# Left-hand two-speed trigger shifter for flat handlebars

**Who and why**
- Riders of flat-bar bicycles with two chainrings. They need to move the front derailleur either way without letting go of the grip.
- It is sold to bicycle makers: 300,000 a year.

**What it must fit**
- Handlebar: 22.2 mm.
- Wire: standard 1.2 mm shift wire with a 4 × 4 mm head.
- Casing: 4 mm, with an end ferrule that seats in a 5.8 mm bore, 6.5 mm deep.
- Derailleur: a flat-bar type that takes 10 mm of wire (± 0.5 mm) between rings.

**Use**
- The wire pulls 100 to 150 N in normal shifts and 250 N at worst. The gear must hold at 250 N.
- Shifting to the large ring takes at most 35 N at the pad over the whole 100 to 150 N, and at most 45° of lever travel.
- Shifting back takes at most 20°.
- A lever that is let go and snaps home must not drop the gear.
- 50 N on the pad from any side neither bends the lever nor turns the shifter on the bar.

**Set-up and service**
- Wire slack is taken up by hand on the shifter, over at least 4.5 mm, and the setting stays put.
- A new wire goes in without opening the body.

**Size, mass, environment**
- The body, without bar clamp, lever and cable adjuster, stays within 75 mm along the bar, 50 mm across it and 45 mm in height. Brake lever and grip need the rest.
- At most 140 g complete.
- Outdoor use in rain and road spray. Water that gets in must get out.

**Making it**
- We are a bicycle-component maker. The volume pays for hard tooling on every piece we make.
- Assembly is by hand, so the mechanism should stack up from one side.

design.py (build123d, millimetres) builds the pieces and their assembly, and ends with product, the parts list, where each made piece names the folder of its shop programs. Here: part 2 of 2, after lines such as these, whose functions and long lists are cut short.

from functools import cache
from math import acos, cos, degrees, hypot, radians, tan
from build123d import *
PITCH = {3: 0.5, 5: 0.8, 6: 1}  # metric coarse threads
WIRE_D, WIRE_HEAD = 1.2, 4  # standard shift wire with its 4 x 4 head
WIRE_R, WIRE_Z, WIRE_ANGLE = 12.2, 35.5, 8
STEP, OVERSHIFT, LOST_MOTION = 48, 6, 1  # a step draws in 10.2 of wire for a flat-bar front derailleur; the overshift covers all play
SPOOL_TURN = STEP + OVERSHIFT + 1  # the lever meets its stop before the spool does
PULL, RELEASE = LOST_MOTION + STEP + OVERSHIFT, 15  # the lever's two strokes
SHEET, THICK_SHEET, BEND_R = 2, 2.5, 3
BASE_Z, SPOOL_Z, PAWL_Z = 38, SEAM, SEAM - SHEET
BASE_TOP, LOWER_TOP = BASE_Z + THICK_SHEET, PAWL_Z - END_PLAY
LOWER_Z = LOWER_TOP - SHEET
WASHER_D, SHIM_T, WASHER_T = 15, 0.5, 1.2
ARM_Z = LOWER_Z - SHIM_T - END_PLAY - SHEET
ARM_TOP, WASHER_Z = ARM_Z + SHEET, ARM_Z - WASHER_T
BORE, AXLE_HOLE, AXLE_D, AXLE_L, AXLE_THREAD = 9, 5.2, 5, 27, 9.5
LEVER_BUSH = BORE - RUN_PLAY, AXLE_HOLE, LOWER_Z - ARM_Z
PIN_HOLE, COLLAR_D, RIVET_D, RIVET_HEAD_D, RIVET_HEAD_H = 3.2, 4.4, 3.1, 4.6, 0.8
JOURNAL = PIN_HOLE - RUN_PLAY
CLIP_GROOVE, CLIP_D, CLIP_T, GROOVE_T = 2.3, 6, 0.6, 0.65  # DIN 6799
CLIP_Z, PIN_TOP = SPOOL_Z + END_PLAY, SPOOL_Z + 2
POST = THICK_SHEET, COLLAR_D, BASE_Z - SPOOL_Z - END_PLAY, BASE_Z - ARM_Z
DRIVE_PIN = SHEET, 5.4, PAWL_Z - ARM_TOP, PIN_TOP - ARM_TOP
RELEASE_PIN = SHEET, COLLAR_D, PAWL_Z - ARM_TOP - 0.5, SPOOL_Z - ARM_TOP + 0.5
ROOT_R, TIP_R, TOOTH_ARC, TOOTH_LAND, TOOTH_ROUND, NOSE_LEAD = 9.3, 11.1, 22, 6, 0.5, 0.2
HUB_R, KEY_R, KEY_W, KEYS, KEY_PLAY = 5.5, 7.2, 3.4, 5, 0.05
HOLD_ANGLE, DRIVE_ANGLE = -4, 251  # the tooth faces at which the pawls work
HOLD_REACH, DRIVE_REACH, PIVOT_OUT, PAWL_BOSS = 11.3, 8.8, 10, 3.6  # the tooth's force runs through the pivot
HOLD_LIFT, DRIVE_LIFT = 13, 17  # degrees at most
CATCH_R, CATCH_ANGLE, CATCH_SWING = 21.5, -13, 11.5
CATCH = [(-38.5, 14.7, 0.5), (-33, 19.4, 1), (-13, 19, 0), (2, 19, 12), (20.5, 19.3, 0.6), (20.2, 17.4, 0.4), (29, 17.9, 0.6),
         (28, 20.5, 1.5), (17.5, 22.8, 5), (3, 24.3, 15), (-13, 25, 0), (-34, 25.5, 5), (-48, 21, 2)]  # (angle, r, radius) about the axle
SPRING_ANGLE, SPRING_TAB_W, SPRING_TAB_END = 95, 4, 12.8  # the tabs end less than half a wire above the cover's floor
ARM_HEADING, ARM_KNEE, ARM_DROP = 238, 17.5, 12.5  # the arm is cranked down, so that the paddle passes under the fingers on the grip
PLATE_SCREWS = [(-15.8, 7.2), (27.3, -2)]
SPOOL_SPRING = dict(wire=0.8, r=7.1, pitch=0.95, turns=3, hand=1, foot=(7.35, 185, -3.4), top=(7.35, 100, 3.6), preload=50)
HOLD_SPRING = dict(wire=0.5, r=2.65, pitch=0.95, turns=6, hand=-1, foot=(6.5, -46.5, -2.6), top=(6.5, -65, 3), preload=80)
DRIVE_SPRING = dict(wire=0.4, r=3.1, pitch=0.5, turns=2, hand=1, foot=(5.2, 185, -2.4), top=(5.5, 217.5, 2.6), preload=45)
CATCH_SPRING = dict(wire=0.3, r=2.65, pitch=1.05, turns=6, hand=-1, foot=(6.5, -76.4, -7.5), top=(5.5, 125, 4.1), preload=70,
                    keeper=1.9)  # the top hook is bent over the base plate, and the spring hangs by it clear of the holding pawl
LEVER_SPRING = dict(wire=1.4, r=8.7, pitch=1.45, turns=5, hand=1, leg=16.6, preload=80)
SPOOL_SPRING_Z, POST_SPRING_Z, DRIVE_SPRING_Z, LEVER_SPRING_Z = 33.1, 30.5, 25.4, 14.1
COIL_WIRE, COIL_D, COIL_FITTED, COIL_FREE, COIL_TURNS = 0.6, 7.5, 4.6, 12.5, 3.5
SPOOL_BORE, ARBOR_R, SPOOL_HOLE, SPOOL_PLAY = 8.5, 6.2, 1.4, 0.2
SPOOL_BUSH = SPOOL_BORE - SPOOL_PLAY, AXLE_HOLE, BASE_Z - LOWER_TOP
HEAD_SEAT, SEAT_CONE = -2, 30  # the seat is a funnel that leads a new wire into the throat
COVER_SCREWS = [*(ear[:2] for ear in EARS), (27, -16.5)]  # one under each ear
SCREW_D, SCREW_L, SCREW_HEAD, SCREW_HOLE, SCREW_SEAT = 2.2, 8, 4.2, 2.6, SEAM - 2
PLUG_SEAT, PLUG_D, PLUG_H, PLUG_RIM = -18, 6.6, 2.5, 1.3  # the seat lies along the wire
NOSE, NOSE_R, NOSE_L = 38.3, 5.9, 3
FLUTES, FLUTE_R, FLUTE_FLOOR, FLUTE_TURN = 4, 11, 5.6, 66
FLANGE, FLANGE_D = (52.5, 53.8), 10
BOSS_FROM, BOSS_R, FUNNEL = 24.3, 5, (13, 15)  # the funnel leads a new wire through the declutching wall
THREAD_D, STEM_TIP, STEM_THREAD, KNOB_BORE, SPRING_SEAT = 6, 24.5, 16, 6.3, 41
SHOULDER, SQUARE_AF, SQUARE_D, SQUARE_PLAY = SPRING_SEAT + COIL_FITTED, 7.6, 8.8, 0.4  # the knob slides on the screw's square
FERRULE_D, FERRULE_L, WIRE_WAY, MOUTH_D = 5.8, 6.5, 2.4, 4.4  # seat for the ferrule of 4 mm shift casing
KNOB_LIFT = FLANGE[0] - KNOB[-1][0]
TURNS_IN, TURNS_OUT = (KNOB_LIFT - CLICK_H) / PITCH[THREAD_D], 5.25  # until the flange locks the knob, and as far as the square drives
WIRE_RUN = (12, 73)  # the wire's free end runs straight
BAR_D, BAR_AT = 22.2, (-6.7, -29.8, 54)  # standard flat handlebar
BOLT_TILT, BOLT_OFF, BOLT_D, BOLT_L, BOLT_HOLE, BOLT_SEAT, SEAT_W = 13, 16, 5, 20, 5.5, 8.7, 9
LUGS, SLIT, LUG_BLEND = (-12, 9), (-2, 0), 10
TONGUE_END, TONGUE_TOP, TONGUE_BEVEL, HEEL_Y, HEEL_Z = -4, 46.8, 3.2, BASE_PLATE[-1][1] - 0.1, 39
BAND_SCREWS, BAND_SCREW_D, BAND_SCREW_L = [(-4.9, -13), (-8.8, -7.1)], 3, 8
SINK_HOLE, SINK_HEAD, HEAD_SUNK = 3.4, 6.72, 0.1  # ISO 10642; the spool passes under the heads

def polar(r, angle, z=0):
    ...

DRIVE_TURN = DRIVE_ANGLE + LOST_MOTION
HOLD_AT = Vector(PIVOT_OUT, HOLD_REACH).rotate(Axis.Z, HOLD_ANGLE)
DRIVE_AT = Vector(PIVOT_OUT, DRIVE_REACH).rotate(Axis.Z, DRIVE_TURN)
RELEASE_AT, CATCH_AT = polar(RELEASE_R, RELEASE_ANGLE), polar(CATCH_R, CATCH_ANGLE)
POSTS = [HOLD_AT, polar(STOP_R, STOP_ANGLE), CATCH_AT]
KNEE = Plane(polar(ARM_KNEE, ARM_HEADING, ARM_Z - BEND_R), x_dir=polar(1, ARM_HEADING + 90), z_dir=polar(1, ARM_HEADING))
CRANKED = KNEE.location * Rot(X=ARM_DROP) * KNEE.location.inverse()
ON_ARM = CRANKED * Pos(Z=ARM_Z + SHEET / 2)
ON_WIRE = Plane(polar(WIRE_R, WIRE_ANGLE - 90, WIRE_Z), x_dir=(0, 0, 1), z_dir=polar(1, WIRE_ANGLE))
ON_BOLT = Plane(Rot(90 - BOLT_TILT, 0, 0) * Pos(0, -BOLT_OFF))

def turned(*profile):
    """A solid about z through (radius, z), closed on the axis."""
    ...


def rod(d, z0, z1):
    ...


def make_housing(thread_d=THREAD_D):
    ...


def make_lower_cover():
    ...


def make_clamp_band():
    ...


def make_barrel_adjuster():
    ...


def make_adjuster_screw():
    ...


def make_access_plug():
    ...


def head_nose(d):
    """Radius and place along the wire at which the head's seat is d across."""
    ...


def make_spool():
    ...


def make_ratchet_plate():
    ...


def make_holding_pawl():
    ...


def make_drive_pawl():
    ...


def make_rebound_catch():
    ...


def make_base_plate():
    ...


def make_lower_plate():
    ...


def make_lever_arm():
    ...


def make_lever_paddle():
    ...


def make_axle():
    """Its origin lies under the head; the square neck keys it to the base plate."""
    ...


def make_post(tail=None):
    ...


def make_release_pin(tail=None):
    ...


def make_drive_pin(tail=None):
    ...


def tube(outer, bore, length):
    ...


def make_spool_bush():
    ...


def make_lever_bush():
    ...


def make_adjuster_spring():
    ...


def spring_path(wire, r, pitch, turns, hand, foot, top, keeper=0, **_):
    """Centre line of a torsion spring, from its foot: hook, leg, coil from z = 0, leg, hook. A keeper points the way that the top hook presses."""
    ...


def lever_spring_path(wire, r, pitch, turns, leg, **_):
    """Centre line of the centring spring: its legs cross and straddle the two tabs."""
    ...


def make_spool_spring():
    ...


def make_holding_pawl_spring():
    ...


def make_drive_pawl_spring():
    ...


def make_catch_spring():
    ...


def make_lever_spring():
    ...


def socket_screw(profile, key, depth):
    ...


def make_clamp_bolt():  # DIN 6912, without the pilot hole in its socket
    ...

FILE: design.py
def make_band_screw():  # ISO 10642
    return socket_screw([(1.2, -BAND_SCREW_L), (BAND_SCREW_D / 2, 0.3 - BAND_SCREW_L), (BAND_SCREW_D / 2, (BAND_SCREW_D - SINK_HEAD) / 2), (SINK_HEAD / 2, 0)], 2, 1.3)


def make_tapping_screw():  # without its cross recess
    return turned((0.2, -SCREW_L), (SCREW_D / 2, 1.8 - SCREW_L), (SCREW_D / 2, 0), (SCREW_HEAD / 2, 0), (SCREW_HEAD / 2, 1.1), (1.4, 1.8))


def make_axle_nut():  # ISO 7040
    with BuildPart() as nut:
        with BuildSketch():
            RegularPolygon(4, 6, major_radius=False)
        extrude(amount=4.7)
        add(turned((3.75, 4.7), (3.2, 6.2)))
        Hole(AXLE_D / 2)
    return nut.part


def make_wire_head():
    nose = head_nose(2 * WIRE_D)
    return turned((WIRE_HEAD / 2, nose[1] - WIRE_HEAD), head_nose(WIRE_HEAD), nose)


def make_inner_wire():
    return rod(WIRE_D, *WIRE_RUN)


def make_retaining_ring():  # DIN 6799
    with BuildPart() as ring:
        add(tube(CLIP_D, CLIP_GROOVE, CLIP_T))
        with BuildSketch():
            Polygon((0, -0.9), (CLIP_D / 2, -1.3), (CLIP_D / 2, 1.3), (0, 0.9))
        extrude(amount=CLIP_T, mode=Mode.SUBTRACT)
    return ring.part


def tips(place, path):
    return [list((place * Pos(path @ t)).position) for t in (0, 1)]


if __name__ == "__main__":
    DOWN = Rot(X=180)
    post, tapping_screw, band_screw = make_post(), make_tapping_screw(), make_band_screw()
    on_spool, on_lever = Pos(Z=SPOOL_SPRING_Z), Pos(Z=LEVER_SPRING_Z) * Rot(Z=SPRING_ANGLE)
    on_hold, on_catch = (Pos(at) * Pos(Z=POST_SPRING_Z) for at in (HOLD_AT, CATCH_AT))
    on_drive = Pos(DRIVE_AT) * Pos(Z=DRIVE_SPRING_Z)

    assembly = Compound(children=[
        Location() * make_housing(),  # Housing-1
        Location() * make_lower_cover(),  # Lower cover-1
        *[Pos(*at, SCREW_SEAT) * DOWN * tapping_screw for at in COVER_SCREWS],  # Cover screw
        Location(BAR_AT) * make_clamp_band(),  # Clamp band-1
        Location(BAR_AT) * ON_BOLT.offset(BOLT_SEAT).location * Rot(Z=30) * make_clamp_bolt(),  # Clamp bolt-1
        *[Pos(*at, BASE_Z + HEAD_SUNK) * DOWN * band_screw for at in BAND_SCREWS],  # Band screw, thread lock
        Location() * make_base_plate(),  # Base plate-1
        Location() * make_lower_plate(),  # Lower plate-1
        *[Pos(*at, LOWER_Z) * DOWN * tapping_screw for at in PLATE_SCREWS],  # Plate screw
        *[Pos(at) * Pos(Z=BASE_Z) * DOWN * post for at in POSTS],  # Post
        Pos(Z=BASE_TOP) * make_axle(),  # Axle-1
        Pos(Z=LOWER_TOP) * make_spool_bush(),  # Spool bush-1
        Pos(Z=ARM_Z) * make_lever_bush(),  # Lever bush-1
        Pos(Z=LOWER_Z - SHIM_T) * tube(WASHER_D, BORE, SHIM_T),  # Thrust washer-1
        Pos(Z=WASHER_Z) * tube(WASHER_D, 5.3, WASHER_T),  # Axle washer-1
        Pos(Z=WASHER_Z) * DOWN * make_axle_nut(),  # Axle nut-1
        Location() * make_spool(),  # Spool-1
        Pos(Z=PAWL_Z) * make_ratchet_plate(),  # Ratchet plate-1
        on_spool * make_spool_spring(),  # Spool spring-1
        Pos(HOLD_AT) * Pos(Z=PAWL_Z) * Rot(Z=HOLD_ANGLE) * make_holding_pawl(),  # Holding pawl-1
        on_hold * make_holding_pawl_spring(),  # Holding pawl spring-1
        Location() * make_lever_arm(),  # Lever arm-1
        ON_ARM * make_lever_paddle(),  # Lever paddle-1
        on_lever * make_lever_spring(),  # Lever spring-1
        Pos(DRIVE_AT) * Pos(Z=ARM_TOP) * make_drive_pin(),  # Drive pin-1
        Pos(DRIVE_AT) * Pos(Z=PAWL_Z) * Rot(Z=DRIVE_TURN) * make_drive_pawl(),  # Drive pawl-1
        on_drive * make_drive_pawl_spring(),  # Drive pawl spring-1
        Pos(DRIVE_AT) * Pos(Z=CLIP_Z) * make_retaining_ring(),  # Retaining ring-1
        Pos(RELEASE_AT) * Pos(Z=ARM_TOP) * make_release_pin(),  # Release pin-1
        Pos(CATCH_AT) * Pos(Z=ARM_Z) * make_rebound_catch(),  # Rebound catch-1
        on_catch * make_catch_spring(),  # Catch spring-1
        ON_WIRE.location * Rot(Z=FLUTE_TURN) * make_barrel_adjuster(),  # Barrel adjuster-1
        ON_WIRE.location * Rot(Z=FLUTE_TURN + 180 / FLUTES) * make_adjuster_screw(),  # Adjuster screw-1
        ON_WIRE.offset(SPRING_SEAT).location * make_adjuster_spring(),  # Adjuster spring-1
        ON_WIRE.offset(PLUG_SEAT).location * Rot(Y=180) * make_access_plug(),  # Access plug-1
        ON_WIRE.location * make_wire_head(),  # Wire head-1
        ON_WIRE.location * make_inner_wire(),  # Inner wire-1
    ])

    def made(name, material, finish, **more):
        return {name: {"folder": name.lower().replace(" ", "_"), "material": material, "finish": finish, **more}}

    def thread(male, d, pitch, start, end):
        return {"male": male, "d": d, "pitch": pitch, "from": list(start), "to": list(end)}

    def joint(name, kind, on, at, axis, span, **more):
        return {"name": name, "type": kind, "on": on, "moves": name, "at": list(at), "axis": list(axis), "range": span, **more}

    def spring(copy, bodies, ends, **more):
        return {"copy": copy, "from": [bodies[0], ends[0]], "to": [bodies[1], ends[1]], **more}

    def put(way, *copies):
        return {"put": list(copies), "from": list(way), "travel": 45}

    def along(s):
        return list(ON_WIRE.offset(s).origin)

    def fits(datums, *features):
        return {"datums": [list(at) for at in datums], "features": [{"at": list(at), **limits} for at, limits in features]}

    def plate_fits(z, *holes):
        eyes = [at + (0, 0, z + 1) for at in holes]
        return fits([(KEY_R, 0, z), *eyes], *((at, EYE) for at in eyes))

    def pawl_fits(nose):
        return fits([(0, PIN_HOLE, 0), (0, 0, 1)], ((0, 0, 1), {"size": "H11"}), (nose, FACE))

    def pin_fits(seat, shoulder):
        journal, r = (JOURNAL / 2, 0, max(seat, shoulder) + 1), PIN_HOLE / 2 + 0.3
        return fits([(r, 0, seat), journal], (journal, {"size": "h7"}), ((r, 0, shoulder), FACE))

    def bush_fits(d, bore, length):
        skin, r = (d / 2, 0, length / 2), (d + bore) / 4
        return fits([(r, 0, length), skin], (skin, {"size": "h11"}), ((r, 0, 0), FACE))

    EYE, FACE = {"size": "H11", "position": 0.07}, {"place": 0.07}
    NYLON, BLACK = "PA6-GF30", "#262226 plastic"
    PLATE, HARD, SPRING_WIRE = "structural steel S355", "case-hardening steel 16MnCr5", "stainless spring steel 301"
    ABOVE, BELOW, OUTWARD, INWARD = [0, 0, 1], [0, 0, -1], list(ON_WIRE.z_dir), list(-ON_WIRE.z_dir)
    seats = [Vector(*at, BASE_TOP) - BAR_AT for at in BAND_SCREWS]
    product = {
        "name": "Bicycle trigger shifter, left hand, two speeds",
        "yearly": 300000,
        "pieces": {
            **made("Housing", NYLON, BLACK, threads=[thread(False, THREAD_D, PITCH[THREAD_D], along(NOSE), along(BOSS_FROM))]),
            **made("Lower cover", NYLON, BLACK),
            **made("Clamp band", "aluminium 6061-T6", "#2b2a31 anodised aluminium", threads=[
                thread(False, BOLT_D, PITCH[BOLT_D], ON_BOLT.offset(SLIT[0]).origin, ON_BOLT.offset(LUGS[0]).origin),
                *(thread(False, BAND_SCREW_D, PITCH[BAND_SCREW_D], seat, seat + (0, 0, TONGUE_TOP - BASE_TOP)) for seat in seats)]),
            **made("Base plate", PLATE, "zinc steel"),
            **made("Lower plate", PLATE, "zinc steel"),
            **made("Post", HARD, "zinc steel", set=True),
            **made("Axle", "bolt steel 23MnB4", "zinc steel", threads=[
                thread(True, AXLE_D, PITCH[AXLE_D], (0, 0, -AXLE_L), (0, 0, AXLE_THREAD - AXLE_L))]),
            **made("Spool bush", "sintered bronze", "bronze"),
            **made("Lever bush", "sintered bronze", "bronze"),
            **made("Spool", NYLON, "white plastic"),
            **made("Ratchet plate", HARD, "zinc steel"),
            **made("Holding pawl", HARD, "zinc steel"),
            **made("Drive pawl", HARD, "zinc steel"),
            **made("Drive pin", HARD, "zinc steel", set=True),
            **made("Release pin", HARD, "zinc steel", set=True),
            **made("Rebound catch", HARD, "zinc steel"),
            **made("Lever arm", "steel C45", "blackened steel"),  # zinc, passivated black
            **made("Lever paddle", NYLON, "#1c1a1c plastic"),
            **made("Spool spring", SPRING_WIRE, "stainless steel"),
            **made("Holding pawl spring", SPRING_WIRE, "stainless steel"),
            **made("Drive pawl spring", SPRING_WIRE, "stainless steel"),
            **made("Catch spring", SPRING_WIRE, "stainless steel"),
            **made("Lever spring", SPRING_WIRE, "stainless steel"),
            **made("Adjuster spring", SPRING_WIRE, "stainless steel"),
            **made("Barrel adjuster", NYLON, BLACK),
            **made("Adjuster screw", "aluminium 6061-T6", "#262226 anodised aluminium", threads=[
                thread(True, THREAD_D, PITCH[THREAD_D], (0, 0, STEM_TIP), (0, 0, STEM_TIP + STEM_THREAD))]),
            **made("Access plug", "TPU", "black plastic"),
            "Clamp bolt": {"bought": f"DIN 6912 M5x{BOLT_L} low-head socket screw, stainless", "material": "stainless steel 304", "finish": "stainless steel", "grams": 3.7,
                           "threads": [thread(True, BOLT_D, PITCH[BOLT_D], (0, 0, 0), (0, 0, -BOLT_L))]},
            "Band screw, thread lock": {"bought": f"ISO10642 M{BAND_SCREW_D}x{BAND_SCREW_L}", "finish": "zinc steel"},
            "Cover screw": {"bought": f"TAPPING {SCREW_D}x{SCREW_L}"},
            "Plate screw": {"bought": f"TAPPING {SCREW_D}x{SCREW_L}"},
            "Axle nut": {"bought": "ISO7040 M5"},
            "Retaining ring": {"bought": f"DIN6799 {CLIP_GROOVE}", "finish": "zinc steel"},
            "Thrust washer": {"bought": "DIN 988 shim washer 9x15x0.5, stainless", "material": "stainless steel 304", "finish": "stainless steel", "grams": 0.45},
            "Axle washer": {"bought": "DIN 9021 large washer M5, stainless", "material": "stainless steel 304", "finish": "stainless steel", "grams": 1.5},
            "Wire head": {"bought": "shift inner wire 1.2 mm with 4x4 head", "material": "zinc", "finish": "zinc steel", "grams": 0.3},
            "Inner wire": {"bought": "shift inner wire 1.2 mm with 4x4 head", "material": "stainless steel 304", "finish": "#5d626c paint", "grams": 0.5},  # a polymer-coated strand
        },
        "bodies": {
            "frame": ["Housing-1"],
            "lever": ["Lever arm-1", "Lever paddle-1", "Drive pin-1", "Retaining ring-1", "Release pin-1"],
            "spool": ["Spool-1", "Ratchet plate-1", "Wire head-1"],
            "holding pawl": ["Holding pawl-1"],
            "drive pawl": ["Drive pawl-1"],
            "rebound catch": ["Rebound catch-1"],
            "adjuster": ["Adjuster screw-1"],
            "knob": ["Barrel adjuster-1"],
            "wire": ["Inner wire-1"],
        },
        "joins": [*([f"Post-{n + 1}", "Base plate-1", "stake"] for n in range(len(POSTS))),
                  ["Drive pin-1", "Lever arm-1", "stake"], ["Release pin-1", "Lever arm-1", "stake"],
                  ["Lever paddle-1", "Lever arm-1", "overmould"], ["Access plug-1", "Housing-1", "snap"]],
        "joints": [
            joint("lever", "hinge", "frame", (0, 0, ARM_Z + SHEET / 2), BELOW, [-RELEASE, PULL]),
            joint("drive pawl", "hinge", "lever", DRIVE_AT + (0, 0, PAWL_Z), ABOVE, [0, DRIVE_LIFT]),
            joint("spool", "hinge", "frame", (0, 0, WIRE_Z), BELOW, [0, SPOOL_TURN], holds_by=["Holding pawl-1", "Ratchet plate-1"]),
            joint("holding pawl", "hinge", "frame", HOLD_AT + (0, 0, PAWL_Z), ABOVE, [-0.5, HOLD_LIFT]),
            joint("rebound catch", "hinge", "frame", CATCH_AT + (0, 0, ARM_Z), ABOVE, [-0.5, CATCH_SWING]),
            joint("wire", "slide", "frame", along(NOSE), INWARD, [0, WIRE_R * radians(SPOOL_TURN)]),
            joint("adjuster", "screw", "frame", along(NOSE), OUTWARD, [-360 * TURNS_IN, 360 * TURNS_OUT],
                  pitch=PITCH[THREAD_D], holds_by=["Barrel adjuster-1", "Housing-1"]),
            joint("knob", "slide", "adjuster", along(SHOULDER), OUTWARD, [-TURNS_OUT * PITCH[THREAD_D], KNOB_LIFT]),
        ],
        "stops": [{"joint": "lever", "at": -RELEASE, "between": ["Release pin-1", "Lower plate-1"]},
                  {"joint": "lever", "at": PULL, "between": ["Lever arm-1", "Post-2"]},
                  *({"joint": "spool", "at": at, "between": ["Ratchet plate-1", "Post-2"]} for at in (0, SPOOL_TURN)),
                  {"joint": "knob", "at": KNOB_LIFT, "between": ["Barrel adjuster-1", "Adjuster screw-1"]}],
        "followers": [
            {"joint": "drive pawl", "between": ["Drive pawl-1", "Housing-1"], "toward": -1},
            {"joint": "spool", "between": ["Ratchet plate-1", "Drive pawl-1"], "pushed": True},
            {"joint": "rebound catch", "between": ["Rebound catch-1", "Lever arm-1"], "pushed": True},
            {"joint": "holding pawl", "between": ["Holding pawl-1", "Ratchet plate-1", "Release pin-1"], "toward": -1},
            {"joint": "knob", "between": ["Barrel adjuster-1", "Housing-1"], "toward": -1},
        ],
        "couples": [{"follows": "wire", "drive": "spool", "ratio": WIRE_R * radians(1), "cable": True}],
        "cables": [{"d": WIRE_D, "finish": "stainless steel", "through": [["spool", along(HEAD_SEAT), OUTWARD], ["wire", along(WIRE_RUN[0]), OUTWARD]]}],
        "springs": [
            spring("Spool spring-1", ("spool", "frame"), tips(on_spool, spring_path(**SPOOL_SPRING))),
            spring("Holding pawl spring-1", ("holding pawl", "frame"), tips(on_hold, spring_path(**HOLD_SPRING))),
            spring("Drive pawl spring-1", ("lever", "drive pawl"), tips(on_drive, spring_path(**DRIVE_SPRING))),
            spring("Catch spring-1", ("rebound catch", "frame"), tips(on_catch, spring_path(**CATCH_SPRING))),
            spring("Lever spring-1", ("lever", "frame"), tips(on_lever, lever_spring_path(**LEVER_SPRING)), window=True),
            spring("Adjuster spring-1", ("knob", "adjuster"), (along(SPRING_SEAT), along(SHOULDER))),
        ],
        "order": [
            {"put": ["Housing-1"]},
            put([0, -1, 0], "Clamp band-1"),
            {"group": "base", "steps": [{"put": ["Base plate-1"]}, put(BELOW, "Post-1", "Post-2", "Post-3"), put(ABOVE, "Axle-1")]},
            put(BELOW, "@base"),
            put(BELOW, "Band screw, thread lock-1", "Band screw, thread lock-2"),
            *(put(BELOW, copy) for copy in ("Spool bush-1", "Spool spring-1", "Spool-1", "Ratchet plate-1",  # the spool is wound up before the ratchet goes on
                                            "Holding pawl spring-1", "Holding pawl-1")),
            {**put(BELOW, "Catch spring-1"), "turn": {"at": list(CATCH_AT), "axis": BELOW, "angle": 20}},  # its keeper passes the hole, then swings over the plate
            put(BELOW, "Lower plate-1"),
            put(BELOW, "Plate screw-1", "Plate screw-2"),
            {"group": "lever", "steps": [{"put": ["Lever arm-1"]}, put((CRANKED * KNEE.location).z_axis.direction, "Lever paddle-1"),  # moulded on, not pushed on
                                         *(put(ABOVE, copy) for copy in ("Release pin-1", "Drive pin-1", "Drive pawl spring-1", "Drive pawl-1")),
                                         put([-1, 0, 0], "Retaining ring-1")]},
            *(put(BELOW, copy) for copy in ("Lever bush-1", "Thrust washer-1", "@lever", "Axle washer-1", "Axle nut-1", "Rebound catch-1",
                                            "Lever spring-1", "Lower cover-1")),
            put(BELOW, "Cover screw-1", "Cover screw-2", "Cover screw-3"),
            {"group": "adjuster", "steps": [{"put": ["Adjuster screw-1"]}, put(INWARD, "Adjuster spring-1"), put(INWARD, "Barrel adjuster-1")]},
            put(OUTWARD, "@adjuster"),
            {**put(INWARD, "Wire head-1", "Inner wire-1"), "travel": 110},  # fed through the closed shifter, as in service
            put(INWARD, "Access plug-1"),
            put(ON_BOLT.z_dir, "Clamp bolt-1"),
        ],
        "show": [
            {"move": {"lever": PULL}, "seconds": 2},  # the thumb winds the wire in
            {"move": {"lever": PULL - OVERSHIFT - 1, "spool": STEP}, "seconds": 0.3},  # the ratchet settles on the holding pawl
            {"move": {"lever": 0}, "seconds": 0.9},  # the lever springs home
            {"move": {"rebound catch": 0}, "seconds": 0.1},  # the catch's hook clears
            {"move": {"lever": -RELEASE}, "seconds": 0.9},  # the finger lifts that pawl
            {"move": {"spool": 0}, "seconds": 0.5},  # the spool runs back
            {"move": {"lever": 0}, "seconds": 0.6},
            {"move": {"adjuster": 360}, "seconds": 1},
        ],
        "stands": False,
        "mounted": ["Clamp band-1"],
        "part_of": "bicycle",
        "spec": {
            "use": "bicycle, outdoor",
            "grams": 125,
            "work": [{"drive": "lever", "by": "finger", "out": "wire", "travel": 10.2, "newtons": 150}],  # from gear to gear; the overshift adds 1.3 for a moment
            "loads": [{"on": "Wire head-1", "newtons": 250, "way": OUTWARD}, {"joint": "lever", "newtons": 50}],
        },
        "tolerances": {
            "Base plate": plate_fits(BASE_Z, *POSTS),
            "Lower plate": plate_fits(LOWER_Z, *POSTS),
            "Lever arm": plate_fits(ARM_Z, polar(BORE / 2, ARM_HEADING), DRIVE_AT, RELEASE_AT),
            "Holding pawl": pawl_fits((0, -HOLD_REACH, 1)),
            "Drive pawl": pawl_fits((0, -DRIVE_REACH, 1)),
            "Rebound catch": pawl_fits(sum((polar(r, angle, 1) / 2 for angle, r, _ in CATCH[:2]), -CATCH_AT)),  # the pallet's ramp times the hook
            "Ratchet plate": fits([(-KEY_R, 0, SHEET), (-HUB_R - KEY_PLAY, 0, 1)], *((polar(TIP_R - 1, face, 1), FACE) for face in (HOLD_ANGLE + STEP, DRIVE_ANGLE))),
            "Post": pin_fits(0, POST[2]),
            "Drive pin": pin_fits(DRIVE_PIN[2], 0),
            "Release pin": pin_fits(0, RELEASE_PIN[2]),
            "Spool bush": bush_fits(*SPOOL_BUSH),
            "Lever bush": bush_fits(*LEVER_BUSH),
            "Spool": fits([(-KEY_R, 0, SPOOL_Z), (SPOOL_BORE / 2, 0, WIRE_Z)], ((SPOOL_BORE / 2, 0, WIRE_Z), {"size": "H12"})),
            "Adjuster screw": fits([(THREAD_D / 2 + 0.4, 0, SHOULDER), (THREAD_D / 2, 0, SHOULDER - 1)],
                                   ((FERRULE_D / 2, 0, FLANGE[0]), {"size": "H12"}), ((SQUARE_AF / 2, 0, SHOULDER + 1), {"place": 0.1})),
            "Barrel adjuster": fits([polar(COIL_D / 2, 180 / FLUTES, NOSE), (KNOB_BORE / 2, 0, NOSE + 1)], ((KNOB_BORE / 2, 0, NOSE + 1), {"size": "H12"})),
            "Clamp band": fits([seats[0] - (BAND_SCREW_D, 0, 0), (0, 0, BAR_D / 2)], ((0, 0, BAR_D / 2), {"size": "H10", "ra": 1.6})),
        },
    }
